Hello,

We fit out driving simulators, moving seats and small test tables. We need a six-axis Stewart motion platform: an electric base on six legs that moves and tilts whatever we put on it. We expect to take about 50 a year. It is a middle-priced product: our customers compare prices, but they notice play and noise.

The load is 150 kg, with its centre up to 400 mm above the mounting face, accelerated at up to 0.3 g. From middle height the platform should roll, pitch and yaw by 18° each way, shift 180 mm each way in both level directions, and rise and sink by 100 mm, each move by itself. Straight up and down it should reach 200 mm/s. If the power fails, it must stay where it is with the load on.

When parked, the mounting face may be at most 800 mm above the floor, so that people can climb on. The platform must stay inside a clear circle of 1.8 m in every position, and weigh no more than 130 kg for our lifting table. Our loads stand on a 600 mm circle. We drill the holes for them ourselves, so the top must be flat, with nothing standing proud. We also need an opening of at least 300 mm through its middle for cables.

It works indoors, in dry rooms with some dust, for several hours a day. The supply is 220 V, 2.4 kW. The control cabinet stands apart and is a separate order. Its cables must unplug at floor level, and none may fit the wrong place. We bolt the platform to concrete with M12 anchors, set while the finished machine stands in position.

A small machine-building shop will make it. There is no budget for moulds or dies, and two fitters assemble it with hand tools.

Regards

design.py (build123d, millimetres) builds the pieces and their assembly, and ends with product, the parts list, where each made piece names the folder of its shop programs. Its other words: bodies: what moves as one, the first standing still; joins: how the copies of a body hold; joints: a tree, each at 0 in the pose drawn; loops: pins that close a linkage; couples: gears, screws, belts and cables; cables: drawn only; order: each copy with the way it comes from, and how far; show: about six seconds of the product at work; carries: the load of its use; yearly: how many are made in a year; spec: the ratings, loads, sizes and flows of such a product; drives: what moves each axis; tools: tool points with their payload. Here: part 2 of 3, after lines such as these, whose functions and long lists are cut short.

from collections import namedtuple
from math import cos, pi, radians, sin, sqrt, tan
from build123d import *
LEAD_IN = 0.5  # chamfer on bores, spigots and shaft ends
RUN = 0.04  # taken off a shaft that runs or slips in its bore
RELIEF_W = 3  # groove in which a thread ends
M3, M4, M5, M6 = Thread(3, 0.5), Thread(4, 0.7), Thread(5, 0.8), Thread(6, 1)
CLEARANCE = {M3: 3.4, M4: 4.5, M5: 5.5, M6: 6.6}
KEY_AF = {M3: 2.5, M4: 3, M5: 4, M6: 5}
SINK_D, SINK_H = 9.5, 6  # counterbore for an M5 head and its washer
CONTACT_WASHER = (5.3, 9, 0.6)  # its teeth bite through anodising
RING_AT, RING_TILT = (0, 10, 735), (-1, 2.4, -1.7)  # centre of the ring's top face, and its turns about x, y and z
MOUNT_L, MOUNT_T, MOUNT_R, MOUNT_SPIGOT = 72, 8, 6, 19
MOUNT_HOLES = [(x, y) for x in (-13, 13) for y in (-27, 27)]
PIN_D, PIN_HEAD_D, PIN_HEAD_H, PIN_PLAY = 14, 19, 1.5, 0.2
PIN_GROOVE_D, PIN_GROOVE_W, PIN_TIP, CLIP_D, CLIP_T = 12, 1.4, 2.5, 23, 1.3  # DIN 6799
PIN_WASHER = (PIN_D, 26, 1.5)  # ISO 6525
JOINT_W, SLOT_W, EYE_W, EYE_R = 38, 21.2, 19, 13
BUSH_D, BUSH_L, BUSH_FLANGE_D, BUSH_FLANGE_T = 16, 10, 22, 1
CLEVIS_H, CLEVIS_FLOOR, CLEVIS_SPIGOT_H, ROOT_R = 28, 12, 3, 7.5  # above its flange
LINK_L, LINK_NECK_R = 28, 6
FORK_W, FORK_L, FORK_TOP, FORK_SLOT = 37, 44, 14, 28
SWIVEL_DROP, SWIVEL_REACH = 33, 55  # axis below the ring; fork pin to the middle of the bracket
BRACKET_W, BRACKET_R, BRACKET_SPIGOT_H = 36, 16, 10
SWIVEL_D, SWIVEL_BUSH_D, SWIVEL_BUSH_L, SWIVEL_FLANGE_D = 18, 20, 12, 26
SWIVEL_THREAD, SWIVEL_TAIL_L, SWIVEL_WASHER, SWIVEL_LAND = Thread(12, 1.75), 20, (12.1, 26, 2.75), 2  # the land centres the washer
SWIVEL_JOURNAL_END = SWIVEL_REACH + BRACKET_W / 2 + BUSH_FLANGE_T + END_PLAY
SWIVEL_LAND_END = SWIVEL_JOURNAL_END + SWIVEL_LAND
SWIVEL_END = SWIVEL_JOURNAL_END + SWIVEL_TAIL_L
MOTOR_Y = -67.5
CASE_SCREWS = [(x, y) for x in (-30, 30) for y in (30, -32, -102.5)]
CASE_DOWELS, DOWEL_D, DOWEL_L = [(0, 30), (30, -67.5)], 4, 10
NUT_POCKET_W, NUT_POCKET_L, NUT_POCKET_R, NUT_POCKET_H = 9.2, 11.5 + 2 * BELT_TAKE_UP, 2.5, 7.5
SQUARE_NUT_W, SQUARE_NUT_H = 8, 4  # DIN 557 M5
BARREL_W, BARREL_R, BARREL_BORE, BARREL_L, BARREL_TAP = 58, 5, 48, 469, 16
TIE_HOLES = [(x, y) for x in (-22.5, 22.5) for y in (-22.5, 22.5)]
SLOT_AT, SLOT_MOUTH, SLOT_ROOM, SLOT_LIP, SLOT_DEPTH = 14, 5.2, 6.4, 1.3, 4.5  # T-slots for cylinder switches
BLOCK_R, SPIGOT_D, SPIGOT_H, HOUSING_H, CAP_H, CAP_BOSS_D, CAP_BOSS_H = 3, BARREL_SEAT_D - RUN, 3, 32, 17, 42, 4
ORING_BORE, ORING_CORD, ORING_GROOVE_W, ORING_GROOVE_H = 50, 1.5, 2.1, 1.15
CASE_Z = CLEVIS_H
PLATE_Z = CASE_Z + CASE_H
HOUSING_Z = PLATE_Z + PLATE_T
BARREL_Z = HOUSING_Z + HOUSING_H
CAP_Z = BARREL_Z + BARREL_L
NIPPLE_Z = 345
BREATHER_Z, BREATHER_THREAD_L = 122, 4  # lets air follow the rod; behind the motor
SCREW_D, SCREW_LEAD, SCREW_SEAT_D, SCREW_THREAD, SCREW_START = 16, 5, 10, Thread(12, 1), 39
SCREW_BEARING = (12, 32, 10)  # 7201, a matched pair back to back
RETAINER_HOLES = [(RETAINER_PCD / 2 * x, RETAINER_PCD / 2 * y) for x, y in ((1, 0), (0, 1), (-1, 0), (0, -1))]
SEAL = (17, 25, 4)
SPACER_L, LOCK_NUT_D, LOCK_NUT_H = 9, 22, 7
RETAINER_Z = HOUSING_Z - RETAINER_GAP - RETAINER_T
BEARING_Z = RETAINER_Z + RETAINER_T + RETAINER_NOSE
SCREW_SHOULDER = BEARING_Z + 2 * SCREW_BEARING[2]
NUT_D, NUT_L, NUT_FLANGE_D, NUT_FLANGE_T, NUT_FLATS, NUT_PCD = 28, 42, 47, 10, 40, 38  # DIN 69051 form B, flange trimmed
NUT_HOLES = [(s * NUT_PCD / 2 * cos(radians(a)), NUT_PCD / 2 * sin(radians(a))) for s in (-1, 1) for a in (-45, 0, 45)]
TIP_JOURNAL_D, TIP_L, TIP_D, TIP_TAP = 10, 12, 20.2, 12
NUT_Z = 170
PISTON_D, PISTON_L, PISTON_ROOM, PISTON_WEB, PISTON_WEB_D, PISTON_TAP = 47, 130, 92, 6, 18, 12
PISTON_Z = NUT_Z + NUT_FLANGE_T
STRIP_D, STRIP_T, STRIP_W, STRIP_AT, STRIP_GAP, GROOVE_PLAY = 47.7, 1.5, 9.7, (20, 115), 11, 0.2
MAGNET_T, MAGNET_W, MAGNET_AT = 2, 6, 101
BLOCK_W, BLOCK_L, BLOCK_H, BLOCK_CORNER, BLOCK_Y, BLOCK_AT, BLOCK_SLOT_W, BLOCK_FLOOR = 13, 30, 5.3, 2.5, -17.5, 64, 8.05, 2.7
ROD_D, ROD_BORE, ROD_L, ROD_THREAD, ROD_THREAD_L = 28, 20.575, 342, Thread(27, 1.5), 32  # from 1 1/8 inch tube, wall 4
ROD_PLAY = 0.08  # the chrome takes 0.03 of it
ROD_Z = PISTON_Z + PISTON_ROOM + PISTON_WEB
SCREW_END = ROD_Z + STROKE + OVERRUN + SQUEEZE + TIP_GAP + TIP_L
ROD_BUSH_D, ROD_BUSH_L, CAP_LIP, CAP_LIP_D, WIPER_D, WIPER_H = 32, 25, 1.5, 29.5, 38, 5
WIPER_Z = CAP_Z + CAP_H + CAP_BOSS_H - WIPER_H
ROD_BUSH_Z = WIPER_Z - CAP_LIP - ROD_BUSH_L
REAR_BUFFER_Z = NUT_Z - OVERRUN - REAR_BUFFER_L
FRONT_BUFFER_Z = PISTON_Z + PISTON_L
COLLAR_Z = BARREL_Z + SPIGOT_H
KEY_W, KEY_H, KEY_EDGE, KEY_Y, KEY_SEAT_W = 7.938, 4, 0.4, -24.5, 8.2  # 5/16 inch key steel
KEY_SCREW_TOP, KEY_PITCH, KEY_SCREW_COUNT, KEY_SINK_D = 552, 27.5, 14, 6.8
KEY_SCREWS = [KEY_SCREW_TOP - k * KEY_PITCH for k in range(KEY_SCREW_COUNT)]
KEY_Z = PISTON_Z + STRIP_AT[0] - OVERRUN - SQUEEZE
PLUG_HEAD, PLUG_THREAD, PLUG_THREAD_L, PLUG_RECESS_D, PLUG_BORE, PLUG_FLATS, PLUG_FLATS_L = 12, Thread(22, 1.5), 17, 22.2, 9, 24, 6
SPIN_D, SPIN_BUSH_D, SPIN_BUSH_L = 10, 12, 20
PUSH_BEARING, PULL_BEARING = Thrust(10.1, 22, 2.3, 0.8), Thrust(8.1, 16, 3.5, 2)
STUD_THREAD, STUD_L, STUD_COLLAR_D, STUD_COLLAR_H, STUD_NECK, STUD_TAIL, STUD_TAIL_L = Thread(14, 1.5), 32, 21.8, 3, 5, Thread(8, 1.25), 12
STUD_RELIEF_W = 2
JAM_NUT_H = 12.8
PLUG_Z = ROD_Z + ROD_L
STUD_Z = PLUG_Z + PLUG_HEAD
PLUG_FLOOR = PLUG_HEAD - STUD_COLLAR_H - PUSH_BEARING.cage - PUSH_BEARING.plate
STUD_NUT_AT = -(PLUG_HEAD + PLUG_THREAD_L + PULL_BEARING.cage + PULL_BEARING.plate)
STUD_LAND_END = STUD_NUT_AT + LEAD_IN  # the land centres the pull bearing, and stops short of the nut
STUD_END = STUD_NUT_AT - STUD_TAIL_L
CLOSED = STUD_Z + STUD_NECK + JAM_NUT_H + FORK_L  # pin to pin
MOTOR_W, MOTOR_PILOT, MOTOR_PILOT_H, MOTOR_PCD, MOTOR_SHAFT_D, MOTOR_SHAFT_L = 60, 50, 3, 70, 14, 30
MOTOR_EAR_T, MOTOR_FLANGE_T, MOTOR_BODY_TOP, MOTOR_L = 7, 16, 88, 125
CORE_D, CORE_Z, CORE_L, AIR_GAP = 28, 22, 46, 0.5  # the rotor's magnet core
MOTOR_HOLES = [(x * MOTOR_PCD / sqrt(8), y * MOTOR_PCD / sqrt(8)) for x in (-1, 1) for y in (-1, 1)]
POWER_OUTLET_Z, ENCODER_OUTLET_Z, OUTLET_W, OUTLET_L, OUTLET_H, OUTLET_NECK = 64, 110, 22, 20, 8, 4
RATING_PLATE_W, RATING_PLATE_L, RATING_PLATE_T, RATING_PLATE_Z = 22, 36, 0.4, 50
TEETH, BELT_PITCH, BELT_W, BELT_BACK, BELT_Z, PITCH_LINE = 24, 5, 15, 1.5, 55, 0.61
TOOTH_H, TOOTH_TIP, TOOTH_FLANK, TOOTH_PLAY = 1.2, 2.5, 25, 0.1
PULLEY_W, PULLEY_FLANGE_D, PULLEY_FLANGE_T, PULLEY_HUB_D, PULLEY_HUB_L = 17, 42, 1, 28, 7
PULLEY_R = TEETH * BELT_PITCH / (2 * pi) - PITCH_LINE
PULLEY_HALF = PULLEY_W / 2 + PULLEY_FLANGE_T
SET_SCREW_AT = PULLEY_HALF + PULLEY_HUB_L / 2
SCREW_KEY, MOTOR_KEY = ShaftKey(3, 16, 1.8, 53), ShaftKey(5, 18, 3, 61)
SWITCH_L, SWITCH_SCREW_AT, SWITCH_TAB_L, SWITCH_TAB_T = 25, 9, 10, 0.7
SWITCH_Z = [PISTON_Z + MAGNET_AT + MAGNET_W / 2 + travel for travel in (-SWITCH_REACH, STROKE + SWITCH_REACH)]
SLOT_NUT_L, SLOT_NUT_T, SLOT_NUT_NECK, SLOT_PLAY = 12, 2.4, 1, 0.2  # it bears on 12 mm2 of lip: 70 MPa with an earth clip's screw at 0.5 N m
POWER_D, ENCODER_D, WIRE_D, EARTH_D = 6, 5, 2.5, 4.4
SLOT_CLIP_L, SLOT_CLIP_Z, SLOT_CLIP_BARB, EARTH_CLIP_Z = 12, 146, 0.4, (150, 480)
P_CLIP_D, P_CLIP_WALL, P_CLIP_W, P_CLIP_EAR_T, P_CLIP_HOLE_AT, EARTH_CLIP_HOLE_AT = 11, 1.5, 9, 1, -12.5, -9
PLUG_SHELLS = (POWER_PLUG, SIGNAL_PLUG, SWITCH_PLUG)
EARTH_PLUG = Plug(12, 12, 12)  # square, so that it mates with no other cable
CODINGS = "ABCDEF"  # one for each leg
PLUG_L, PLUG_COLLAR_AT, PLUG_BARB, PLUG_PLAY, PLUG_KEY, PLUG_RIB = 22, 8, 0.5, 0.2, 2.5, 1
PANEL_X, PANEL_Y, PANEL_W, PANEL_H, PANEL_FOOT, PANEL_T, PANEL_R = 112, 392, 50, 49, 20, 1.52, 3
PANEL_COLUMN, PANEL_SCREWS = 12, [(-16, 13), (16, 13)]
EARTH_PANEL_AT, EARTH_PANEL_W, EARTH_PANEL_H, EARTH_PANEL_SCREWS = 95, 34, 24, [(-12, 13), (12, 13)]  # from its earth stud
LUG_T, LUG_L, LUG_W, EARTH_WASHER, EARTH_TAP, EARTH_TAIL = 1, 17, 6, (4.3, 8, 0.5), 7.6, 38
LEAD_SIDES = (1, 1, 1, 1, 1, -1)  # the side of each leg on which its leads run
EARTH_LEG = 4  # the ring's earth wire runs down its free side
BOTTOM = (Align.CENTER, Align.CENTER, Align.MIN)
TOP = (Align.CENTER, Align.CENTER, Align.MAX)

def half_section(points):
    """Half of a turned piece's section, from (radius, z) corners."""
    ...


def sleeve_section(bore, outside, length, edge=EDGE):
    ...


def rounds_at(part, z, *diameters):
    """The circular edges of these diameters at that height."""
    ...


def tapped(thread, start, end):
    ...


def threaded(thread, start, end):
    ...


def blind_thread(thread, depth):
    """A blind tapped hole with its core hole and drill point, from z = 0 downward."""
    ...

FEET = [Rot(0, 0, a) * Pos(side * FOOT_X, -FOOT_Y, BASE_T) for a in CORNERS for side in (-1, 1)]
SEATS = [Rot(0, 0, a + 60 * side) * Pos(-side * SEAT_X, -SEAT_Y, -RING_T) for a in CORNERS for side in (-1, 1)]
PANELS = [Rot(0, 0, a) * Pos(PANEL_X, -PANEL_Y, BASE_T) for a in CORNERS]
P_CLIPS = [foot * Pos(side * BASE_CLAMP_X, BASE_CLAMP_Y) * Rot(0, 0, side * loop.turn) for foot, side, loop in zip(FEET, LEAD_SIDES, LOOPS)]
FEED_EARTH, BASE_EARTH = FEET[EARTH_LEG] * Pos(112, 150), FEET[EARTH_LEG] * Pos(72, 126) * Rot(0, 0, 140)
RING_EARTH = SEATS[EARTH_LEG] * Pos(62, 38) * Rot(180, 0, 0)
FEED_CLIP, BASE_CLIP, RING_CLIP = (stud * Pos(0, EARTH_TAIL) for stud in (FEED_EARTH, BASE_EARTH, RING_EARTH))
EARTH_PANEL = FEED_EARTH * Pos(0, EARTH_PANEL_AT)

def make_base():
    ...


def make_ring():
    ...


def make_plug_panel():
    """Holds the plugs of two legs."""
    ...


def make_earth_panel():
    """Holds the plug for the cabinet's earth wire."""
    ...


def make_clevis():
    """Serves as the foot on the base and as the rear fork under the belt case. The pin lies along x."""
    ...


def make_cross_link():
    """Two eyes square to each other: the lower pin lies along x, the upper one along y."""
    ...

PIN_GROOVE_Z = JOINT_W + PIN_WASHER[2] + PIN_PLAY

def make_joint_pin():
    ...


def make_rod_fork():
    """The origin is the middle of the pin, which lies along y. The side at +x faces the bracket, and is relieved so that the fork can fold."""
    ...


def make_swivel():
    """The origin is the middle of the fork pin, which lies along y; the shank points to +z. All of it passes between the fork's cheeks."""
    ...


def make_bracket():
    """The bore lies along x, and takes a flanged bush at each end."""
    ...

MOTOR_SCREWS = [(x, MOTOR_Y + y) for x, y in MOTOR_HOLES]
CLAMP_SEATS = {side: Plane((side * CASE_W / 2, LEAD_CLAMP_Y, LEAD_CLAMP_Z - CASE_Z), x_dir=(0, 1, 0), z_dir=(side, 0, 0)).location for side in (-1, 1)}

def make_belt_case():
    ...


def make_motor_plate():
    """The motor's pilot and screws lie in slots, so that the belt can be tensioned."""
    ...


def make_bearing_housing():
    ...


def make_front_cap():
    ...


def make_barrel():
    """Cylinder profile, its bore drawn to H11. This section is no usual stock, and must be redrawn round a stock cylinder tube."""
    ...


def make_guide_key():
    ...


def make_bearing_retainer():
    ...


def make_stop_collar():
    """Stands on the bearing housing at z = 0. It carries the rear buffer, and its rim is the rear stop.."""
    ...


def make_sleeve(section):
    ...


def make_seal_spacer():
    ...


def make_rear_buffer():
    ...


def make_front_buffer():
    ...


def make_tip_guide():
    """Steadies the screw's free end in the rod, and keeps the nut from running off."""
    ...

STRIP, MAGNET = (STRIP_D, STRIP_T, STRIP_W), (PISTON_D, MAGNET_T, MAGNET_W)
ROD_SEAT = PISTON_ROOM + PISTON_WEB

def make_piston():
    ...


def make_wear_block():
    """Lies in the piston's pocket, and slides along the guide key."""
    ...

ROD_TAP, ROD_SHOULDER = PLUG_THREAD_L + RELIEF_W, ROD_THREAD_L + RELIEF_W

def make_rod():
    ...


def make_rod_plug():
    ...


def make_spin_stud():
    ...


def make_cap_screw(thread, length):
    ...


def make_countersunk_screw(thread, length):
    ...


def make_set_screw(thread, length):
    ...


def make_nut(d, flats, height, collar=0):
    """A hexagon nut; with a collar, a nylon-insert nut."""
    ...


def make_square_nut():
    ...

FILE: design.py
def make_washer(bore, outside, thickness):
    with BuildPart() as washer:
        Cylinder(outside / 2, thickness, align=BOTTOM)
        Hole(bore / 2)
    return washer.part


def make_dowel():
    with BuildPart() as dowel:
        revolve(half_section([(0, 0), (DOWEL_D / 2, 0, 0.4), (DOWEL_D / 2, DOWEL_L, 0.4), (0, DOWEL_L)]), Axis.Z)
    return dowel.part


def make_e_clip():
    with BuildPart() as clip:
        with BuildSketch():
            Circle(CLIP_D / 2)
            Circle(PIN_GROOVE_D / 2, mode=Mode.SUBTRACT)
            Rectangle(CLIP_D, 0.85 * PIN_GROOVE_D, align=(Align.MIN, Align.CENTER), mode=Mode.SUBTRACT)
        extrude(amount=CLIP_T)
    return clip.part


def make_flanged_bush(bore, outside, length, flange):
    """The flange stands on z = 0, and the sleeve points to -z."""
    end = BUSH_FLANGE_T - length
    with BuildPart() as bush:
        revolve(half_section([(bore / 2, end), (outside / 2, end), (outside / 2, 0), (flange / 2, 0), (flange / 2, BUSH_FLANGE_T), (bore / 2, BUSH_FLANGE_T, LEAD_IN)]), Axis.Z)
    return bush.part


def make_bearing_inner(bore, outside, width):
    hub = (bore + 0.32 * (outside - bore)) / 2
    with BuildPart() as ring:
        revolve(half_section([(bore / 2, 0, 0.3), (hub, 0), (hub, width), (bore / 2, width, 0.3)]), Axis.Z)
    return ring.part


def make_bearing_outer(bore, outside, width):
    """The outer ring with its balls and seals, which lie back from its faces."""
    hub, rim = (bore + 0.32 * (outside - bore) + 0.4) / 2, (outside - 0.3 * (outside - bore)) / 2
    corners = [(hub, 0.4), (rim, 0.4), (rim, 0), (outside / 2, 0, 0.4), (outside / 2, width, 0.4), (rim, width), (rim, width - 0.4), (hub, width - 0.4)]
    with BuildPart() as ring:
        revolve(half_section(corners), Axis.Z)
    return ring.part


def make_lip_seal(shaft, outside, height):
    """A pressed-in seal whose lip points to +z."""
    r, o = shaft / 2, outside / 2
    corners = [(r + 1.2, 0), (o, 0, 0.4), (o, height), (o - 1.2, height), (o - 1.2, 1.5), (r + 2.2, 1.5), (r + 1, height), (r, height), (r, height - 0.6)]
    with BuildPart() as seal:
        revolve(half_section(corners), Axis.Z)
    return seal.part


def make_wiper():
    r, o = (ROD_D - ROD_PLAY) / 2, WIPER_D / 2
    corners = [(r + 1, 0), (o, 0, 0.4), (o, WIPER_H), (r + 2.5, WIPER_H), (r + 0.8, WIPER_H + 3), (r, WIPER_H + 3), (r, WIPER_H + 2), (r + 1, WIPER_H - 1)]
    with BuildPart() as wiper:
        revolve(half_section(corners), Axis.Z)
    return wiper.part


def make_oring():
    with BuildPart() as ring:
        with BuildSketch(Plane.XZ):  # the round cord
            with Locations(((ORING_BORE + ORING_CORD) / 2, 0)):
                RegularPolygon(ORING_CORD / 2, 8)
        revolve(axis=Axis.Z)
    return ring.part


def make_split_band(outside, thickness, width):
    """A guide strip or magnet strip, laid round the piston with its gap at the key."""
    with BuildPart() as band:
        with BuildSketch():
            Circle(outside / 2)
            Circle(outside / 2 - thickness, mode=Mode.SUBTRACT)
            Rectangle(STRIP_GAP, outside, align=(Align.CENTER, Align.MAX), mode=Mode.SUBTRACT)
        extrude(amount=width)
    return band.part


def key_outline(key):
    with BuildSketch() as outline:
        SlotOverall(key.length, key.w, rotation=90)
    return outline.sketch


def make_shaft_key(key):
    with BuildPart() as piece:
        extrude(Plane.YZ * key_outline(key), key.w)
    return piece.part


def make_ball_screw():
    """Sold with its ends machined. z is that of the leg; the ball track isn't drawn."""
    seat, journal, tip = SCREW_SEAT_D / 2, SCREW_BEARING[0] / 2, (TIP_JOURNAL_D - RUN) / 2
    corners = [(0, SCREW_START), (seat, SCREW_START, LEAD_IN), (seat, BELT_Z + PULLEY_HALF), (journal, BELT_Z + PULLEY_HALF, 0.3), (journal, SCREW_SHOULDER),
               (SCREW_D / 2, SCREW_SHOULDER), (SCREW_D / 2, SCREW_END - TIP_L), (tip, SCREW_END - TIP_L), (tip, SCREW_END, LEAD_IN), (0, SCREW_END)]
    with BuildPart() as screw:
        revolve(half_section(corners), Axis.Z)
        extrude(Plane.YZ.offset(seat - SCREW_KEY.depth) * Pos(0, SCREW_KEY.z) * key_outline(SCREW_KEY), SCREW_KEY.w, mode=Mode.SUBTRACT)
        with BuildSketch(Plane.XY.offset(SCREW_START)):  # for the key that holds it while the lock nut is tightened
            RegularPolygon(KEY_AF[M5] / 2, 6, major_radius=False)
        extrude(amount=KEY_AF[M5], mode=Mode.SUBTRACT)
        with Locations((0, 0, SCREW_END)):
            add(blind_thread(M5, TIP_TAP), mode=Mode.SUBTRACT)
    return screw.part


def make_ball_nut():
    with BuildPart() as nut:
        with BuildSketch():
            Circle(NUT_FLANGE_D / 2)
            Rectangle(NUT_FLANGE_D, NUT_FLATS, mode=Mode.INTERSECT)
            with Locations(*NUT_HOLES):
                Circle(CLEARANCE[M5] / 2, mode=Mode.SUBTRACT)
        extrude(amount=NUT_FLANGE_T)
        Cylinder((NUT_D - RUN) / 2, NUT_L, align=BOTTOM)
        Hole(SCREW_D / 2 + 0.1)
        chamfer(rounds_at(nut, NUT_L, NUT_D - RUN), LEAD_IN)
    return nut.part


def make_lock_nut():
    with BuildPart() as nut:
        revolve(half_section(sleeve_section(SCREW_THREAD.d, LOCK_NUT_D, LOCK_NUT_H)), Axis.Z)
        with PolarLocations(LOCK_NUT_D / 2, 4):
            Box(4, 3, LOCK_NUT_H, align=BOTTOM, mode=Mode.SUBTRACT)
    return nut.part


def tooth_outline(play=0):
    """A belt tooth that points to -x from the belt's inner face; with play, its groove."""
    tip, depth, root = TOOTH_TIP / 2 + play, TOOTH_H + play, BELT_BACK / 3
    foot = tip + (depth + root) * tan(radians(TOOTH_FLANK))
    with BuildSketch() as outline:
        Polygon((-depth, -tip), (root, -foot), (root, foot), (-depth, tip), align=None)
    return outline.sketch


def make_pulley(bore, key, flanged):
    """The middle of the teeth is at z = 0 and the hub at +z; the keyway lies at +x, the set screw at +y."""
    with BuildPart() as pulley:
        with BuildSketch():
            Circle(PULLEY_R)
            with PolarLocations(PULLEY_R, TEETH):
                add(tooth_outline(TOOTH_PLAY), mode=Mode.SUBTRACT)
        extrude(amount=PULLEY_HALF, both=True)
        if flanged:
            with Locations(*[(0, 0, side * (PULLEY_W + PULLEY_FLANGE_T) / 2) for side in (-1, 1)]):
                Cylinder(PULLEY_FLANGE_D / 2, PULLEY_FLANGE_T)
        Cylinder(PULLEY_HUB_D / 2, PULLEY_HALF + PULLEY_HUB_L, align=BOTTOM)
        Hole(bore / 2)
        Box(bore / 2 + key.w - key.depth + 0.2, key.w, 4 * PULLEY_W, align=(Align.MIN, Align.CENTER, Align.CENTER), mode=Mode.SUBTRACT)
        with Locations(Plane.XZ * Pos(0, SET_SCREW_AT)):
            Cylinder(M4.d / 2, PULLEY_HUB_D, align=TOP, mode=Mode.SUBTRACT)
    return pulley.part


def belt_teeth():
    """Place and direction of each tooth, at equal steps along the pitch line."""
    wrap, run, places = TEETH * BELT_PITCH / 2, -MOTOR_Y, []
    for k in range(round(2 * (wrap + run) / BELT_PITCH)):
        end, s = divmod(k * BELT_PITCH, wrap + run)
        angle = 180 * min(s, wrap) / wrap
        places.append(Pos(0, end * MOTOR_Y) * Rot(0, 0, 180 * end + angle) * Pos(PULLEY_R, max(s - wrap, 0)))
    return places


def make_belt():
    with BuildPart() as belt:
        with BuildSketch():
            with Locations((0, MOTOR_Y / 2)):
                SlotCenterToCenter(-MOTOR_Y, 2 * (PULLEY_R + BELT_BACK), rotation=90)
                SlotCenterToCenter(-MOTOR_Y, 2 * PULLEY_R, rotation=90, mode=Mode.SUBTRACT)
            with Locations(*belt_teeth()):
                add(tooth_outline())
        extrude(amount=BELT_W / 2, both=True)
    return belt.part


def motor_outline():
    """The square frame, with its corners scalloped for the screws."""
    with BuildSketch() as outline:
        Rectangle(MOTOR_W, MOTOR_W)
        with Locations(*[(1.08 * x, 1.08 * y) for x, y in MOTOR_HOLES]):
            Circle(8.2, mode=Mode.SUBTRACT)
    return outline.sketch


def make_motor_flange():
    with BuildPart() as flange:
        with BuildSketch():
            RectangleRounded(MOTOR_W, MOTOR_W, 5)
        extrude(amount=MOTOR_EAR_T)
        extrude(motor_outline(), MOTOR_FLANGE_T)
        Cylinder(MOTOR_PILOT / 2, MOTOR_PILOT_H, align=TOP)
        chamfer(rounds_at(flange, -MOTOR_PILOT_H, MOTOR_PILOT), LEAD_IN)
        Hole(MOTOR_SHAFT_D / 2 + 0.05)
        with Locations(*MOTOR_HOLES):
            Hole(CLEARANCE[M5] / 2)
    return flange.part


def make_motor_stator():
    """Frame, brake and encoder cap, with the power and encoder outlets on the -y face."""
    half, cap_floor = MOTOR_W / 2, MOTOR_BODY_TOP + 8
    cap_screws = [(x, y) for x in (-19, 19) for y in (-19, 19)]
    with BuildPart() as motor:
        extrude(Plane.XY.offset(MOTOR_FLANGE_T) * motor_outline(), MOTOR_BODY_TOP - MOTOR_FLANGE_T)
        with Locations((0, 0, MOTOR_FLANGE_T)):  # flutes along the frame
            with Locations(*[Rot(0, 0, a) * Pos(half, y) for a in (0, 90, 180, 270) for y in (-15, 15)]):
                Box(1.6, 2, MOTOR_BODY_TOP - MOTOR_FLANGE_T, align=BOTTOM, mode=Mode.SUBTRACT)
        with BuildSketch(Plane.XY.offset(MOTOR_BODY_TOP)):
            RegularPolygon(half - 1.5, 8, major_radius=False, rotation=22.5)
        extrude(amount=MOTOR_L - MOTOR_BODY_TOP)
        chamfer(motor.edges().group_by(Axis.Z)[-1], 1.2)
        with Locations(*[(x, y, cap_floor) for x, y in cap_screws]):
            Cylinder(4, MOTOR_L, align=BOTTOM, mode=Mode.SUBTRACT)
            with Locations((0, 0, -1)):
                Cylinder(2.5, 3.5, align=BOTTOM)
        with BuildSketch(Plane.YZ.offset(half) * Pos(0, RATING_PLATE_Z)):
            RectangleRounded(RATING_PLATE_W, RATING_PLATE_L, 1.5)
        extrude(amount=RATING_PLATE_T)
        with Locations((0, 0, MOTOR_L)):
            Hole(12, 0.5)
        for z in (POWER_OUTLET_Z, ENCODER_OUTLET_Z):
            face = Plane.XZ.offset(half - 2) * Pos(0, z)
            with BuildSketch(face):
                RectangleRounded(OUTLET_W, OUTLET_L, 2.5)
            extrude(amount=OUTLET_H + 2)
            with Locations(face * Pos(0, 0, OUTLET_H + 2)):
                with GridLocations(OUTLET_W - 6, OUTLET_L - 6, 2, 2):
                    Cylinder(1.9, 1.2, align=BOTTOM)
            with Locations((0, -half - OUTLET_H / 2, z)):
                Cylinder(3.8, OUTLET_L / 2 + OUTLET_NECK, align=TOP)
        Cylinder(MOTOR_SHAFT_D / 2 + 0.05, MOTOR_BODY_TOP, align=BOTTOM, mode=Mode.SUBTRACT)
        Cylinder(CORE_D / 2 + AIR_GAP, CORE_Z + CORE_L + AIR_GAP, align=BOTTOM, mode=Mode.SUBTRACT)
    return motor.part


def make_motor_rotor():
    r = MOTOR_SHAFT_D / 2
    with BuildPart() as rotor:
        revolve(half_section([(0, -MOTOR_SHAFT_L), (r, -MOTOR_SHAFT_L, LEAD_IN), (r, MOTOR_BODY_TOP - 0.1), (0, MOTOR_BODY_TOP - 0.1)]), Axis.Z)
        with Locations((0, 0, CORE_Z)):
            Cylinder(CORE_D / 2, CORE_L, align=BOTTOM)
        extrude(Plane.YZ.offset(r - MOTOR_KEY.depth) * Pos(0, MOTOR_KEY.z - HOUSING_Z) * key_outline(MOTOR_KEY), MOTOR_KEY.w, mode=Mode.SUBTRACT)
    return rotor.part


def make_grease_nipple():
    """DIN 71412 A, M6, short thread."""
    with BuildPart() as nipple:
        revolve(half_section([(0, -4.5), (M6.d / 2, -4.5, 0.5), (M6.d / 2, 3), (2.3, 4.5), (2.3, 5.5), (3.25, 6.5), (3.25, 7.5), (2, 9.5), (0, 9.5)]), Axis.Z)
        with BuildSketch():
            RegularPolygon(3.5, 6, major_radius=False)
        extrude(amount=3)
    return nipple.part


def make_breather():
    """Its head holds a sintered disc, which air passes."""
    with BuildPart() as breather:
        with BuildSketch():
            RegularPolygon(4, 6, major_radius=False)
        extrude(amount=3.5)
        Cylinder(M5.d / 2, BREATHER_THREAD_L, align=TOP)
        Hole(1.25)  # the disc's pores
    return breather.part


def make_slot_clip():
    """Snaps under the lips of a T-slot, and presses a lead on the slot's floor."""
    half, wire, toe = SLOT_MOUTH / 2, WIRE_D / 2, 0.2 - SLOT_DEPTH
    side = [(0, half), (-SLOT_LIP, half), (-SLOT_LIP, half + SLOT_CLIP_BARB), (toe, half - SLOT_CLIP_BARB), (toe, wire), (WIRE_D - SLOT_DEPTH, wire)]
    with BuildPart() as clip:
        with BuildSketch():
            Polygon(*side, *[(x, -y) for x, y in side[::-1]], align=None)
        extrude(amount=SLOT_CLIP_L / 2, both=True)
    return clip.part


def make_p_clip(bore, hole_at):
    """The leads pass along y."""
    r = bore / 2 + P_CLIP_WALL
    with BuildPart() as clip:
        with BuildSketch(Plane.XZ):
            Rectangle(P_CLIP_W / 2 - hole_at, P_CLIP_EAR_T, align=(Align.MAX, Align.MIN))
            with Locations((0, r)):
                Circle(r)
                Circle(bore / 2, mode=Mode.SUBTRACT)
        extrude(amount=P_CLIP_W / 2, both=True)
        with Locations((hole_at, 0)):
            Hole(EARTH_WASHER[0] / 2)
    return clip.part


def make_switch():
    """Drops through the mouth of a T-slot, whose top is at x = 0. The set screw in a slot nut presses its tab on the slot's floor."""
    with BuildPart() as switch:
        with Locations((-SLOT_DEPTH, 0)):
            Box(SLOT_DEPTH - SLOT_PLAY, SLOT_MOUTH - SLOT_PLAY, SWITCH_L, align=(Align.MIN, Align.CENTER, Align.CENTER))
        with Locations((SWITCH_TAB_T - SLOT_DEPTH, 0, SWITCH_L / 2)):
            Box(SLOT_DEPTH, SLOT_MOUTH, SWITCH_TAB_L, align=(Align.MIN, Align.CENTER, Align.MAX), mode=Mode.SUBTRACT)
    return switch.part


def make_slot_nut():
    """Slides into a T-slot from the barrel's end, along x, and is too long to turn in it. Its shoulders, at z = 0, bear under the lips."""
    with BuildPart() as nut:
        Box(SLOT_NUT_L, SLOT_ROOM - SLOT_PLAY, SLOT_NUT_T, align=TOP)
        Box(SLOT_NUT_L, SLOT_MOUTH - SLOT_PLAY, SLOT_NUT_NECK, align=BOTTOM)
        Hole(M3.d / 2)
    return nut.part


def make_cable_plug(shell, k):
    """A keyed plug that snaps into a panel: its collar bears at y = 0, the lead enters from -y, and the cabinet's cable latches on the catch at +y.

    Key and catch lie at -x or +x, and a rib stands in one of three places in the mouth, so that a cable fits only leg k.
    """
    hand, rib = (-1, 1)[k % 2], (k // 2 - 1) * shell.w / 4
    half, back, front, wall = shell.w / 2, -PLUG_COLLAR_AT, PLUG_L - PLUG_COLLAR_AT, 0.8
    side = [(half, back), (half, -1.5), (half + 1, -1.5), (half + 1, 0), (half, 0), (half, PANEL_T), (half + PLUG_BARB, PANEL_T), (half, PANEL_T + 4), (half, front)]
    with BuildPart() as plug:
        with BuildSketch():
            Polygon(*side, *[(-x, y) for x, y in side[::-1]], align=None)
        extrude(amount=shell.h / 2, both=True)
        with BuildSketch(Plane.XZ) as mouth:
            Rectangle(shell.w - 2 * wall, shell.h - 2 * wall)
            chamfer(mouth.vertices().sort_by_distance((hand * half, shell.h / 2, 0))[0], PLUG_KEY)
            with Locations((rib, wall - shell.h / 2)):
                Rectangle(PLUG_RIB, 2 * PLUG_RIB, mode=Mode.SUBTRACT)
        extrude(amount=-front, mode=Mode.SUBTRACT)
        with Locations((hand * half, front - 3, -1)):
            Box(2 * wall, 2, 2, mode=Mode.SUBTRACT)
    return plug.part


def make_earth_lug():
    with BuildPart() as lug:
        with BuildSketch():
            Circle(EARTH_WASHER[1] / 2)
            Rectangle(LUG_W, LUG_L, align=(Align.CENTER, Align.MIN))
            Circle(EARTH_WASHER[0] / 2, mode=Mode.SUBTRACT)
        extrude(amount=LUG_T)
        with Locations((0, LUG_L)):
            Box(LUG_W, LUG_L / 2, LUG_W, align=(Align.CENTER, Align.MAX, Align.MIN))
    return lug.part


# ---------------------------------------------------------------- the pose
Leg = namedtuple("Leg", "foot link barrel rod fork swivel bracket out")


def ring_place(at, tilt):
    return Pos(*at) * Rot(0, 0, tilt[2]) * Rot(0, tilt[1], 0) * Rot(tilt[0], 0, 0)


def point(place, x=0, y=0, z=0):
    return (place * Pos(x, y, z)).position


def way(place, x=0, y=0, z=0):
    return point(place, x, y, z) - place.position


def frame(origin, y, z):
    return Plane(origin, x_dir=y.cross(z), z_dir=z).location


def solve_leg(foot, seat):
    """The place of every link of the leg that stands on this foot and reaches this seat of the ring."""
    bracket = seat * Rot(0, 0, 90) * Rot(180, 0, 0)
    top, inward = point(bracket, -SWIVEL_REACH, 0, SWIVEL_DROP), way(bracket, x=1)
    pivot, pin = point(foot, z=CLEVIS_H), way(foot, x=1)
    lean = (top - pivot - pin * (top - pivot).dot(pin)).normalized()
    cross_pin, heel = lean.cross(pin), pivot + lean * LINK_L
    along, out = (top - heel).normalized(), (top - heel).length - CLOSED
    fork_pin = along.cross(inward).normalized()
    barrel = frame(heel, cross_pin, along)
    return Leg(foot, frame(pivot, cross_pin, lean), barrel, barrel * Pos(0, 0, out), frame(top, fork_pin, along), frame(top, fork_pin, inward), bracket, out)


def solve(ring):
    return [solve_leg(foot, ring * seat) for foot, seat in zip(FEET, SEATS)]


RING = ring_place(RING_AT, RING_TILT)
LEGS = solve(RING)
PIN_HEADS = (-1, -1, 1, 1, -1, 1)  # the cheek of each rod fork on which the pin's head lies


def at(z, x=0, y=0):
    return Pos(x, y, z)


def under(z, x=0, y=0):
    """Upside down: a screw placed so is driven upward."""
    return Pos(x, y, z) * Rot(180, 0, 0)


def toward(origin, x=0, y=0):
    """z along +-x or +-y."""
    return Plane(origin, x_dir=(0, 0, 1), z_dir=(x, y, 0)).location


def on(link, *places):
    """These places on that link of each leg, leg by leg."""
    return [getattr(leg, link) * place for leg in LEGS for place in places]


def in_slot(side, y, z):
    """On the barrel's face over a T-slot, with x pointing out."""
    return at(z, side * BARREL_W / 2, y) * Rot(0, 0, 90 - 90 * side)


def pin_places(k):
    """Under the heads of a leg's three pins: foot, rear fork and rod fork."""
    leg, side, half = LEGS[k], (-1, 1)[k % 2], JOINT_W / 2
    return [leg.foot * toward((side * half, 0, CLEVIS_H), x=-side), leg.barrel * toward((0, half, 0), y=-1), leg.fork * toward((0, PIN_HEADS[k] * half, 0), y=-PIN_HEADS[k])]


PINS = [place for k in range(len(LEGS)) for place in pin_places(k)]
REAR_FORK = under(CASE_Z) * Rot(0, 0, 90)
MOTOR = at(HOUSING_Z, 0, MOTOR_Y)
ROTOR = Pos(0, MOTOR_Y) * Rot(0, 0, 180 / TEETH)  # half a tooth on, to meet the belt
SCREW_PULLEY, MOTOR_PULLEY = under(BELT_Z), ROTOR * at(BELT_Z)
SET_SCREW_L, SWITCH_SCREW_L = 6, 3
SWITCH_SLOTS = (SLOT_AT, -SLOT_AT)
SWITCHES = [leg.barrel * in_slot(side, y, z) for leg, side in zip(LEGS, LEAD_SIDES) for y, z in zip(SWITCH_SLOTS, SWITCH_Z)]
SLOT_CLIPS = [leg.barrel * in_slot(side, y, SLOT_CLIP_Z) for leg, side in zip(LEGS, LEAD_SIDES) for y in SWITCH_SLOTS]
PLUGS = [[PANELS[k // 2] * at(shell.z, (-1, 1)[k % 2] * PANEL_COLUMN) for shell in PLUG_SHELLS] for k in range(len(LEGS))]
LEAD_CLAMPS = [leg.barrel * at(CASE_Z) * CLAMP_SEATS[side] for leg, side in zip(LEGS, LEAD_SIDES)]
EARTH_STUDS = [FEED_EARTH, BASE_EARTH, RING * RING_EARTH]
LUGS = [stud * at(EARTH_WASHER[2]) for stud in EARTH_STUDS]
LEG_CLIP_SEATS = [LEGS[EARTH_LEG].barrel * toward((-BARREL_W / 2, -SLOT_AT, z), x=-1) for z in EARTH_CLIP_Z]
EARTH_CLIPS = [FEED_CLIP, BASE_CLIP, RING * RING_CLIP, *[seat * Rot(0, 0, 90) * Pos(-EARTH_CLIP_HOLE_AT, 0) for seat in LEG_CLIP_SEATS]]
CLAMP_SCREWS = [clip * at(P_CLIP_EAR_T, x) for clips, x in ((P_CLIPS, P_CLIP_HOLE_AT), (EARTH_CLIPS[:3], EARTH_CLIP_HOLE_AT)) for clip in clips]
SWITCH_SEATS = [place * toward((0, 0, SWITCH_SCREW_AT), x=1) for place in SWITCHES]
SLOT_NUTS = [seat * at(-SLOT_LIP) for seat in SWITCH_SEATS + LEG_CLIP_SEATS]

# The seats of screws and nuts that earth a cylinder: the last of each set bears on a contact washer
MOTOR_SCREW_SEATS = [at(HOUSING_Z + MOTOR_EAR_T, x, y) for x, y in MOTOR_SCREWS]
MOTOR_NUT_SEATS = [under(PLATE_Z + NUT_POCKET_H, x, y) for x, y in MOTOR_SCREWS]
TIE_SEATS = [under(PLATE_Z + SINK_H, x, y) for x, y in TIE_HOLES]
CASE_SEATS = [under(CASE_Z + SINK_H, x, y) for x, y in CASE_SCREWS]
CONTACTS = [seats[-1] for seats in (TIE_SEATS, MOTOR_NUT_SEATS, MOTOR_SCREW_SEATS, CASE_SEATS)]


def bonded(seats):
    return [*seats[:-1], seats[-1] * at(CONTACT_WASHER[2])]


if __name__ == "__main__":
    clevis, link, pin, fork, swivel, bracket = make_clevis(), make_cross_link(), make_joint_pin(), make_rod_fork(), make_swivel(), make_bracket()
    case, plate, housing, retainer, cap, barrel = make_belt_case(), make_motor_plate(), make_bearing_housing(), make_bearing_retainer(), make_front_cap(), make_barrel()

    guide_key, panel, collar, rear_buffer, front_buffer, tip_guide = make_guide_key(), make_plug_panel(), make_stop_collar(), make_rear_buffer(), make_front_buffer(), make_tip_guide()
    piston, wear_block, rod, plug, stud, seal_spacer = make_piston(), make_wear_block(), make_rod(), make_rod_plug(), make_spin_stud(), make_seal_spacer()
    bush = make_flanged_bush(PIN_D, BUSH_D, BUSH_L, BUSH_FLANGE_D)
    rod_bush, spin_bush = make_sleeve(sleeve_section(ROD_D, ROD_BUSH_D, ROD_BUSH_L, LEAD_IN)), make_sleeve(sleeve_section(SPIN_D, SPIN_BUSH_D, SPIN_BUSH_L))
    push_cage, push_plate, pull_cage, pull_plate = (make_washer(b.bore, b.outside, t) for b in (PUSH_BEARING, PULL_BEARING) for t in (b.cage, b.plate))
    bracket_bush = make_flanged_bush(SWIVEL_D, SWIVEL_BUSH_D, SWIVEL_BUSH_L, SWIVEL_FLANGE_D)
    pin_washer, e_clip, dowel = make_washer(*PIN_WASHER), make_e_clip(), make_dowel()
    screw_inner, screw_outer = make_bearing_inner(*SCREW_BEARING), make_bearing_outer(*SCREW_BEARING)
    seal, wiper, oring, nipple, switch = make_lip_seal(*SEAL), make_wiper(), make_oring(), make_grease_nipple(), make_switch()
    strip, magnet = make_split_band(*STRIP), make_split_band(*MAGNET)
    ball_screw, ball_nut, lock_nut, belt = make_ball_screw(), make_ball_nut(), make_lock_nut(), make_belt()
    screw_pulley, motor_pulley = make_pulley(SCREW_SEAT_D, SCREW_KEY, flanged=True), make_pulley(MOTOR_SHAFT_D, MOTOR_KEY, flanged=False)
    screw_key, motor_key = make_shaft_key(SCREW_KEY), make_shaft_key(MOTOR_KEY)
    flange, stator, rotor = make_motor_flange(), make_motor_stator(), make_motor_rotor()
    m6x16, m5x50, m5x45, m5x25 = (make_cap_screw(*size) for size in ((M6, 16), (M5, 50), (M5, 45), (M5, 25)))
    m5x20, m5x16, m5x10, m4x12, m4x8, m4x6 = (make_cap_screw(*size) for size in ((M5, 20), (M5, 16), (M5, 10), (M4, 12), (M4, 8), (M4, 6)))
    m3x8, m3x5 = make_countersunk_screw(M3, 8), make_cap_screw(M3, 5)
    m4_set, m3_set = make_set_screw(M4, SET_SCREW_L), make_set_screw(M3, SWITCH_SCREW_L)
    square_nut, jam_nut, swivel_nut, stud_nut = make_square_nut(), make_nut(14, 21, JAM_NUT_H), make_nut(12, 18, 10.8, 3.6), make_nut(8, 13, 6.8, 2.4)
    swivel_washer, contact_washer, tip_washer = make_washer(*SWIVEL_WASHER), make_washer(*CONTACT_WASHER), make_washer(5.3, 15, 1.2)
    power_plugs, signal_plugs, switch_plugs = ([plugs[i] * make_cable_plug(shell, k) for k, plugs in enumerate(PLUGS)] for i, shell in enumerate(PLUG_SHELLS))
    breather, slot_clip, slot_nut = make_breather(), make_slot_clip(), make_slot_nut()
    p_clip, earth_clip = make_p_clip(P_CLIP_D, P_CLIP_HOLE_AT), make_p_clip(EARTH_D, EARTH_CLIP_HOLE_AT)
    earth_washer, lug = make_washer(*EARTH_WASHER), make_earth_lug()
    eye_bushes = [toward((0, s * EYE_W / 2, 0), y=s) for s in (-1, 1)]
    screw_bearings = [at(BEARING_Z + k * SCREW_BEARING[2]) for k in (0, 1)]

    assembly = Compound(children=[
        make_base(),  # Base-1
        RING * make_ring(),  # Ring-1
        *[p * earth_washer for p in EARTH_STUDS],  # Earth washer
        *[p * lug for p in LUGS],  # Earth lug
        *[p * at(LUG_T) * m4x8 for p in LUGS],  # Earth screw
        *[p * earth_clip for p in EARTH_CLIPS],  # Earth clip
        *[p * at(P_CLIP_EAR_T) * m3x5 for p in LEG_CLIP_SEATS],  # Earth clip screw
        *[p * clevis for p in on("foot", at(0))],  # Clevis
        *[p * clevis for p in on("barrel", REAR_FORK)],  # Clevis
        *[p * m6x16 for p in on("foot", *[at(MOUNT_T, x, y) for x, y in MOUNT_HOLES])],  # Foot screw
        *[p * m6x16 for p in on("barrel", *[REAR_FORK * at(MOUNT_T, x, y) for x, y in MOUNT_HOLES])],  # Rear fork screw
        *[p * link for p in on("link", at(0))],  # Cross link
        *[p * bush for p in on("link", *[toward((s * EYE_W / 2, 0, 0), x=s) for s in (-1, 1)], *[at(LINK_L) * b for b in eye_bushes])],  # Link bush
        *[p * pin for p in PINS],  # Joint pin
        *[p * at(JOINT_W) * pin_washer for p in PINS],  # Pin washer
        *[p * at(PIN_GROOVE_Z) * e_clip for p in PINS],  # Pin clip
        *[p * case for p in on("barrel", at(CASE_Z))],  # Belt case
        *[p * m5x45 for p in on("barrel", *bonded(CASE_SEATS))],  # Case screw
        *[p * dowel for p in on("barrel", *[at(PLATE_Z - DOWEL_L / 2, x, y) for x, y in CASE_DOWELS])],  # Dowel
        *[p * plate for p in on("barrel", at(PLATE_Z))],  # Motor plate
        *[p * m5x50 for p in on("barrel", *bonded(TIE_SEATS))],  # Tie screw
        *[p * housing for p in on("barrel", at(HOUSING_Z))],  # Bearing housing
        *[p * screw_outer for p in on("barrel", *screw_bearings)],  # Screw bearing outer
        *[p * screw_inner for p in on("barrel", *screw_bearings)],  # Screw bearing inner
        *[p * retainer for p in on("barrel", at(RETAINER_Z))],  # Bearing retainer
        *[p * m4x12 for p in on("barrel", *[under(RETAINER_Z, x, y) for x, y in RETAINER_HOLES])],  # Retainer screw
        *[p * seal for p in on("barrel", at(RETAINER_Z))],  # Dust seal
        *[p * seal_spacer for p in on("barrel", at(BEARING_Z - SPACER_L))],  # Seal spacer
        *[p * lock_nut for p in on("barrel", at(BEARING_Z - SPACER_L - LOCK_NUT_H))],  # Lock nut
        *[p * ball_screw for p in on("barrel", at(0))],  # Ball screw
        *[p * screw_key for p in on("barrel", at(SCREW_KEY.z, SCREW_SEAT_D / 2 - SCREW_KEY.depth))],  # Screw key
        *[p * screw_pulley for p in on("barrel", SCREW_PULLEY)],  # Screw pulley
        *[p * m4_set for p in on("barrel", *[w * toward((0, d / 2 + SET_SCREW_L, SET_SCREW_AT), y=1) for w, d in ((SCREW_PULLEY, SCREW_SEAT_D), (MOTOR_PULLEY, MOTOR_SHAFT_D))])],  # Pulley set screw
        *[p * tip_guide for p in on("barrel", at(SCREW_END - TIP_L))],  # Tip guide
        *[p * tip_washer for p in on("barrel", at(SCREW_END))],  # Tip washer
        *[p * m5x10 for p in on("barrel", at(SCREW_END + 1.2))],  # Tip screw
        *[p * belt for p in on("barrel", at(BELT_Z))],  # Belt
        *[p * flange for p in on("barrel", MOTOR)],  # Motor flange
        *[p * stator for p in on("barrel", MOTOR)],  # Motor stator
        *[p * rotor for p in on("barrel", ROTOR * at(HOUSING_Z))],  # Motor rotor
        *[p * motor_key for p in on("barrel", ROTOR * at(MOTOR_KEY.z, MOTOR_SHAFT_D / 2 - MOTOR_KEY.depth))],  # Motor key
        *[p * motor_pulley for p in on("barrel", MOTOR_PULLEY)],  # Motor pulley
        *[p * m5x16 for p in on("barrel", *bonded(MOTOR_SCREW_SEATS))],  # Motor screw
        *[p * square_nut for p in on("barrel", *bonded(MOTOR_NUT_SEATS))],  # Motor nut
        *[p * contact_washer for p in on("barrel", *CONTACTS)],  # Contact washer
        *[p * collar for p in on("barrel", at(COLLAR_Z))],  # Stop collar
        *[p * rear_buffer for p in on("barrel", at(REAR_BUFFER_Z))],  # Rear buffer
        *[p * oring for p in on("barrel", at(BARREL_Z - ORING_GROOVE_H + ORING_CORD / 2), at(CAP_Z + ORING_GROOVE_H - ORING_CORD / 2))],  # Barrel O-ring
        *[p * barrel for p in on("barrel", at(BARREL_Z))],  # Barrel
        *[p * guide_key for p in on("barrel", at(KEY_Z, 0, KEY_Y))],  # Guide key
        *[p * m3x8 for p in on("barrel", *[toward((0, 0.04 - BARREL_W / 2, z), y=-1) for z in KEY_SCREWS])],  # Key screw
        *[p * nipple for p in on("barrel", toward((0, BARREL_W / 2, NIPPLE_Z), y=1))],  # Grease nipple
        *[p * breather for p in on("barrel", toward((0, -BARREL_W / 2, BREATHER_Z), y=-1))],  # Breather
        *[p * switch for p in SWITCHES],  # Limit switch
        *[p * slot_nut for p in SLOT_NUTS],  # Slot nut
        *[p * at(SWITCH_TAB_T + SWITCH_SCREW_L - SLOT_DEPTH) * m3_set for p in SWITCH_SEATS],  # Switch screw
        *[p * slot_clip for p in SLOT_CLIPS],  # Slot clip
        *[p * cap for p in on("barrel", at(CAP_Z))],  # Front cap
        *[p * m5x25 for p in on("barrel", *[at(CAP_Z + CAP_H - SINK_H, x, y) for x, y in TIE_HOLES])],  # Cap screw
        *[p * rod_bush for p in on("barrel", at(ROD_BUSH_Z))],  # Rod bush
        *[p * wiper for p in on("barrel", at(WIPER_Z))],  # Rod wiper
        *[p * ball_nut for p in on("rod", at(NUT_Z))],  # Ball nut
        *[p * m5x20 for p in on("rod", *[under(NUT_Z, x, y) for x, y in NUT_HOLES])],  # Nut screw
        *[p * piston for p in on("rod", at(PISTON_Z))],  # Piston
        *[p * strip for p in on("rod", *[at(PISTON_Z + z) for z in STRIP_AT])],  # Guide strip
        *[p * magnet for p in on("rod", at(PISTON_Z + MAGNET_AT))],  # Magnet strip
        *[p * wear_block for p in on("rod", at(PISTON_Z + BLOCK_AT, 0, BLOCK_Y) * Rot(90, 0, 0))],  # Wear block
        *[p * rod for p in on("rod", at(ROD_Z))],  # Rod
        *[p * front_buffer for p in on("rod", at(FRONT_BUFFER_Z))],  # Front buffer
        *[p * plug for p in on("rod", at(PLUG_Z))],  # Rod plug
        *[p * spin_bush for p in on("rod", under(PLUG_Z + PLUG_FLOOR))],  # Spin bush
        *[p * push_cage for p in on("rod", at(PLUG_Z + PLUG_FLOOR))],  # Push bearing cage
        *[p * pull_cage for p in on("rod", under(PLUG_Z - PLUG_THREAD_L))],  # Pull bearing cage
        *[p * stud for p in on("fork", at(STUD_Z - CLOSED))],  # Spin stud
        *[p * push_plate for p in on("fork", under(STUD_Z - CLOSED - STUD_COLLAR_H))],  # Push bearing plate
        *[p * pull_plate for p in on("fork", at(STUD_Z - CLOSED + STUD_NUT_AT))],  # Pull bearing plate
        *[p * stud_nut for p in on("fork", under(STUD_Z - CLOSED + STUD_NUT_AT))],  # Stud nut
        *[p * jam_nut for p in on("fork", under(-FORK_L))],  # Jam nut
        *[p * fork for p in on("fork", at(0))],  # Rod fork
        *[p * swivel for p in on("swivel", at(0))],  # Swivel
        *[p * bush for p in on("swivel", *eye_bushes)],  # Swivel bush
        *[p * swivel_washer for p in on("swivel", at(SWIVEL_JOURNAL_END))],  # Swivel washer
        *[p * swivel_nut for p in on("swivel", at(SWIVEL_JOURNAL_END + SWIVEL_WASHER[2]))],  # Swivel nut
        *[p * bracket for p in on("bracket", at(0))],  # Bracket
        *[p * bracket_bush for p in on("bracket", *[toward((s * BRACKET_W / 2, 0, SWIVEL_DROP), x=s) for s in (-1, 1)])],  # Bracket bush
        *[p * m6x16 for p in on("bracket", *[at(MOUNT_T, x, y) for x, y in MOUNT_HOLES])],  # Bracket screw
        *[p * p_clip for p in LEAD_CLAMPS],  # Lead clamp
        *[p * at(P_CLIP_EAR_T, P_CLIP_HOLE_AT) * m4x8 for p in LEAD_CLAMPS],  # Lead clamp screw
        *[p * p_clip for p in P_CLIPS],  # Cable clamp
        *[p * m4x6 for p in CLAMP_SCREWS],  # Clamp screw
        *[p * panel for p in PANELS],  # Plug panel
        *[p * at(PANEL_T, x, y) * m4x8 for p in PANELS for x, y in PANEL_SCREWS],  # Panel screw
        power_plugs[0],  # Power plug A-1
        power_plugs[1],  # Power plug B-1
        power_plugs[2],  # Power plug C-1
        power_plugs[3],  # Power plug D-1
        power_plugs[4],  # Power plug E-1
        power_plugs[5],  # Power plug F-1
        signal_plugs[0],  # Signal plug A-1
        signal_plugs[1],  # Signal plug B-1
        signal_plugs[2],  # Signal plug C-1
        signal_plugs[3],  # Signal plug D-1
        signal_plugs[4],  # Signal plug E-1
        signal_plugs[5],  # Signal plug F-1
        switch_plugs[0],  # Switch plug A-1
        switch_plugs[1],  # Switch plug B-1
        switch_plugs[2],  # Switch plug C-1
        switch_plugs[3],  # Switch plug D-1
        switch_plugs[4],  # Switch plug E-1
        switch_plugs[5],  # Switch plug F-1
        EARTH_PANEL * make_earth_panel(),  # Earth panel-1
        *[EARTH_PANEL * at(PANEL_T, x, y) * m4x8 for x, y in EARTH_PANEL_SCREWS],  # Earth panel screw
        EARTH_PANEL * at(EARTH_PLUG.z) * make_cable_plug(EARTH_PLUG, 0),  # Earth plug-1
    ])


# ---------------------------------------------------------------- the product
ALUMINIUM, STEEL = "aluminium 6061-T6", "steel C45"
BLACK, PLATED = "#1c1c1e anodised", "zinc steel"
MOTOR_NAME = "AC servo motor, 60 mm flange, 220 V 400 W, 1.27 N m at 3000 rpm, with spring-applied 24 V holding brake of 2 N m and multi-turn absolute encoder"
BALL_SCREW_NAME = "ball screw 16 x 5, rolled C7, with machined ends and flanged nut, flange turned to 47"
PUSH_BEARING_NAME = "needle thrust bearing AX 10 22 with counter plate CP 10 22, 10 x 22 x 3.1"
PULL_BEARING_NAME = "needle thrust bearing AX 3.5 8 16 with counter plate CP 2 8 16, 8 x 16 x 5.5"
POWER_PLUG_NAME = "keyed and latched 6-pole motor and brake plug, snap-in, shrouded, large shell, 250 V 9 A"
SIGNAL_PLUG_NAME = "keyed and latched 8-pole encoder plug, snap-in, medium shell, 30 V 2 A"
SWITCH_PLUG_NAME = "keyed and latched 4-pole switch plug, snap-in, small shell, 30 V 2 A"


def made(folder, material, finish, *threads):
    return {"folder": folder, "material": material, "finish": finish, **({"threads": list(threads)} if threads else {})}


def bought(name, finish, material=None, grams=None, *threads, **more):
    given = {"bought": name, "finish": finish, "material": material, "grams": grams, "threads": list(threads), **more}
    return {word: value for word, value in given.items() if value}


def fastener(name):
    return bought(name, "blackened steel")


PIECES = {
    "Base": made("base", "mild steel S235", "gloss black paint"),
    "Ring": made("ring", ALUMINIUM, "#3a3a3c paint"),
    "Clevis": made("clevis", STEEL, PLATED),
    "Cross link": made("cross_link", STEEL, "blackened steel"),
    "Joint pin": made("joint_pin", "case-hardening steel 16MnCr5", PLATED),
    "Belt case": made("belt_case", ALUMINIUM, BLACK),
    "Motor plate": made("motor_plate", ALUMINIUM, BLACK),
    "Bearing housing": made("bearing_housing", ALUMINIUM, BLACK),
    "Bearing retainer": made("bearing_retainer", STEEL, "blackened steel"),
    "Seal spacer": made("seal_spacer", STEEL, "steel"),
    "Tip guide": made("tip_guide", "acetal (POM)", "white plastic"),
    "Stop collar": made("stop_collar", ALUMINIUM, "aluminium"),
    "Rear buffer": made("rear_buffer", "TPU", "#d9a520 plastic"),
    "Front buffer": made("front_buffer", "TPU", "#d9a520 plastic"),
    "Barrel": made("barrel", "aluminium 6063-T6", "aluminium"),
    "Guide key": made("guide_key", STEEL, "steel"),
    "Front cap": made("front_cap", ALUMINIUM, BLACK),
    "Plug panel": made("plug_panel", "steel DC01", "black paint"),
    "Earth panel": made("earth_panel", "steel DC01", "black paint"),
    "Piston": made("piston", ALUMINIUM, "aluminium", tapped(ROD_THREAD, (0, 0, PISTON_L), (0, 0, ROD_SEAT + 4))),
    "Wear block": made("wear_block", "acetal (POM)", "white plastic"),
    "Rod": made("rod", STEEL, "chrome", threaded(ROD_THREAD, (0, 0, 0), (0, 0, ROD_THREAD_L)), tapped(PLUG_THREAD, (0, 0, ROD_L), (0, 0, ROD_L - ROD_TAP))),
    "Rod plug": made("rod_plug", STEEL, "chrome", threaded(PLUG_THREAD, (0, 0, -RELIEF_W), (0, 0, -PLUG_THREAD_L))),
    "Spin stud": made("spin_stud", "alloy steel 42CrMo4", PLATED, threaded(STUD_THREAD, (0, 0, STUD_NECK), (0, 0, STUD_L)),
                      threaded(STUD_TAIL, (0, 0, STUD_LAND_END - STUD_RELIEF_W), (0, 0, STUD_END))),
    "Rod fork": made("rod_fork", STEEL, PLATED, tapped(STUD_THREAD, (0, 0, -FORK_L), (0, 0, -FORK_SLOT))),
    "Swivel": made("swivel", "alloy steel 42CrMo4", PLATED, threaded(SWIVEL_THREAD, (0, 0, SWIVEL_LAND_END + RELIEF_W), (0, 0, SWIVEL_END))),
    "Bracket": made("bracket", STEEL, PLATED),
    "Motor flange": bought(MOTOR_NAME, "aluminium", "aluminium A380", 130),
    "Motor stator": bought(MOTOR_NAME, "black paint", "steel", 1070),
    "Motor rotor": bought(MOTOR_NAME, "steel", "steel", 300),
    "Ball screw": bought(BALL_SCREW_NAME, "steel", "steel", 690, threaded(SCREW_THREAD, (0, 0, BELT_Z + PULLEY_HALF), (0, 0, BEARING_Z - SPACER_L + 2)),
                         tapped(M5, (0, 0, SCREW_END), (0, 0, SCREW_END - TIP_TAP))),
    "Ball nut": bought(BALL_SCREW_NAME, "steel", "steel", 190),
    "Lock nut": bought("precision lock nut M12 x 1, with set screws on brass pads", "blackened steel", "steel", 14, tapped(SCREW_THREAD, (0, 0, 0), (0, 0, LOCK_NUT_H))),
    "Screw bearing outer": bought("angular contact ball bearing 7201, 12 x 32 x 10, sealed, matched pair", "steel", "steel", 26),
    "Screw bearing inner": bought("angular contact ball bearing 7201, 12 x 32 x 10, sealed, matched pair", "steel", "steel", 11),
    "Screw pulley": bought("timing pulley AT5, 24 teeth, two flanges, bore 10 with keyway", "aluminium", "aluminium", 58, tapped(M4, (0, SCREW_SEAT_D / 2, SET_SCREW_AT), (0, PULLEY_HUB_D / 2, SET_SCREW_AT))),
    "Motor pulley": bought("timing pulley AT5, 24 teeth, no flanges, bore 14 with keyway", "aluminium", "aluminium", 50, tapped(M4, (0, MOTOR_SHAFT_D / 2, SET_SCREW_AT), (0, PULLEY_HUB_D / 2, SET_SCREW_AT))),
    "Belt": bought("timing belt AT5, 255 long, 15 wide", "black rubber", "rubber", 15),
    "Screw key": bought("parallel key DIN 6885 A 3 x 3 x 16", "steel", "steel", 1),
    "Motor key": bought("parallel key DIN 6885 A 5 x 5 x 18", "steel", "steel", 3),
    "Link bush": bought("flanged plain bush 14 x 16 x 10, PTFE-lined bronze", "bronze", "phosphor bronze", 6),
    "Swivel bush": bought("flanged plain bush 14 x 16 x 10, PTFE-lined bronze", "bronze", "phosphor bronze", 6),
    "Bracket bush": bought("flanged plain bush 18 x 20 x 12, PTFE-lined bronze", "bronze", "phosphor bronze", 8),
    "Rod bush": bought("plain bush 28 x 32 x 25, PTFE-lined bronze", "bronze", "phosphor bronze", 38),
    "Spin bush": bought("plain bush 10 x 12 x 20, PTFE-lined bronze", "bronze", "phosphor bronze", 5),
    "Push bearing cage": bought(PUSH_BEARING_NAME, "steel", "steel", 4),
    "Push bearing plate": bought(PUSH_BEARING_NAME, "steel", "steel", 2),
    "Pull bearing cage": bought(PULL_BEARING_NAME, "steel", "steel", 3),
    "Pull bearing plate": bought(PULL_BEARING_NAME, "steel", "steel", 2),
    "Guide strip": bought("PTFE guide strip 9.7 x 1.5", "brown plastic", "PTFE", 4, flexible=True),
    "Magnet strip": bought("rubber-bonded piston magnet strip 6 x 2", "black rubber", "rubber", 3),
    "Dust seal": bought("radial shaft seal 17 x 25 x 4, NBR", "black rubber", "rubber NBR", 3),
    "Rod wiper": bought("metal-cased rod wiper 28 x 38 x 5/8, NBR", "black rubber", "rubber NBR", 8),
    "Barrel O-ring": bought("ORING 50x1.5", "black rubber"),
    "Grease nipple": bought("grease nipple DIN 71412 A M6", PLATED, "steel", 3, threaded(M6, (0, 0, 0), (0, 0, -4.5))),
    "Breather": bought("flat breather M5 with sintered bronze disc", "brass", "brass C360", 2, threaded(M5, (0, 0, 0), (0, 0, -BREATHER_THREAD_L))),
    "Slot clip": bought("push-in cable clip for a 5.2 mm T-slot", "black plastic", "TPE", 0.2),
    "Slot nut": bought("slide-in nut M3 for a 5.2 mm T-slot", PLATED, "steel", 1.7, tapped(M3, (0, 0, SLOT_NUT_NECK), (0, 0, -SLOT_NUT_T))),
    "Earth clip": bought("rubber-lined P-clip DIN 3016, bore 4.4, band 9", "black rubber", "steel", 2),
    "Cable clamp": bought("rubber-lined P-clip DIN 3016, bore 11, band 9", "black rubber", "steel", 4),
    "Lead clamp": bought("rubber-lined P-clip DIN 3016, bore 11, band 9", "black rubber", "steel", 4),
    "Limit switch": bought("drop-in magnetic cylinder switch for T-slot, 24 V 100 mA, two-wire, normally closed", "black plastic", "PA6", 4),
    **{f"Power plug {coding}": bought(f"{POWER_PLUG_NAME}, coding {coding}", "black plastic", "PA6", 8) for coding in CODINGS},
    **{f"Signal plug {coding}": bought(f"{SIGNAL_PLUG_NAME}, coding {coding}", "black plastic", "PA6", 6) for coding in CODINGS},
    **{f"Switch plug {coding}": bought(f"{SWITCH_PLUG_NAME}, coding {coding}", "black plastic", "PA6", 3) for coding in CODINGS},
    "Earth plug": bought("keyed and latched earth plug, snap-in, square shell, one contact for 4 mm2 and two shorter pilot contacts", "black plastic", "PA6", 6),
    "Earth lug": bought("crimp ring terminal M4, 4 mm2", "tin", "copper", 2),
    "Contact washer": bought("safety washer S 5, serrated on both faces, 5.3 x 9 x 0.6", PLATED, "steel", 0.2),  # its teeth aren't drawn
    "Earth washer": bought("serrated washer DIN 6798 A 4.3", PLATED, "steel", 0.2),  # its teeth aren't drawn
    "Pin washer": bought("thrust washer ISO 6525 14 x 26 x 1.5", "blackened steel", "steel", 4),
    "Tip washer": bought("large washer ISO 7093 M5", PLATED, "steel", 2),
    "Pin clip": fastener("DIN6799 12"),
    "Dowel": bought("ISO2338 4x10", "steel"),
    "Stud nut": bought("ISO7040 M8", PLATED),
    "Swivel washer": bought("bearing washer LS 1226, hardened and ground, 12 x 26 x 2.75", "steel", "steel", 9),
    "Swivel nut": bought("ISO7040 M12", PLATED),
    "Motor nut": bought("square nut DIN 557 M5", PLATED, "steel", 1.4, tapped(M5, (0, 0, 0), (0, 0, SQUARE_NUT_H))),
    "Jam nut": fastener("ISO4032 M14x1.5"),
    "Earth screw": bought("ISO4762 M4x8", PLATED),
    "Clamp screw": fastener("ISO4762 M4x6"),
    "Lead clamp screw": fastener("ISO4762 M4x8"),
    "Panel screw": fastener("ISO4762 M4x8"),
    "Earth clip screw": fastener("ISO4762 M3x5"),
    "Earth panel screw": fastener("ISO4762 M4x8"),
    "Foot screw": fastener("ISO4762 M6x16"),
    "Rear fork screw": fastener("ISO4762 M6x16"),
    "Bracket screw": fastener("ISO4762 M6x16"),
    "Case screw": fastener("ISO4762 M5x45"),
    "Tie screw": fastener("ISO4762 M5x50"),
    "Cap screw": fastener("ISO4762 M5x25"),
    "Motor screw": fastener("ISO4762 M5x16"),
    "Nut screw": fastener("ISO4762 M5x20"),
    "Tip screw": fastener("ISO4762 M5x10"),
    "Retainer screw": fastener("ISO4762 M4x12"),
    "Key screw": fastener("ISO10642 M3x8"),
    "Pulley set screw": fastener("ISO4026 M4x6"),
    "Switch screw": fastener("ISO4026 M3x3"),
}

PER_LEG = {"Foot screw": 4, "Rear fork screw": 4, "Link bush": 4, "Joint pin": 3, "Pin washer": 3, "Pin clip": 3, "Case screw": len(CASE_SCREWS), "Dowel": 2,
           "Tie screw": 4, "Screw bearing outer": 2, "Screw bearing inner": 2, "Retainer screw": 4, "Pulley set screw": 2, "Motor screw": 4, "Motor nut": 4,
           "Barrel O-ring": 2, "Key screw": KEY_SCREW_COUNT, "Limit switch": 2, "Switch screw": 2, "Slot clip": 2, "Cap screw": 4, "Nut screw": len(NUT_HOLES), "Guide strip": 2,
           "Slot nut": 2, "Contact washer": len(CONTACTS), "Swivel bush": 2, "Bracket bush": 2, "Bracket screw": 4}
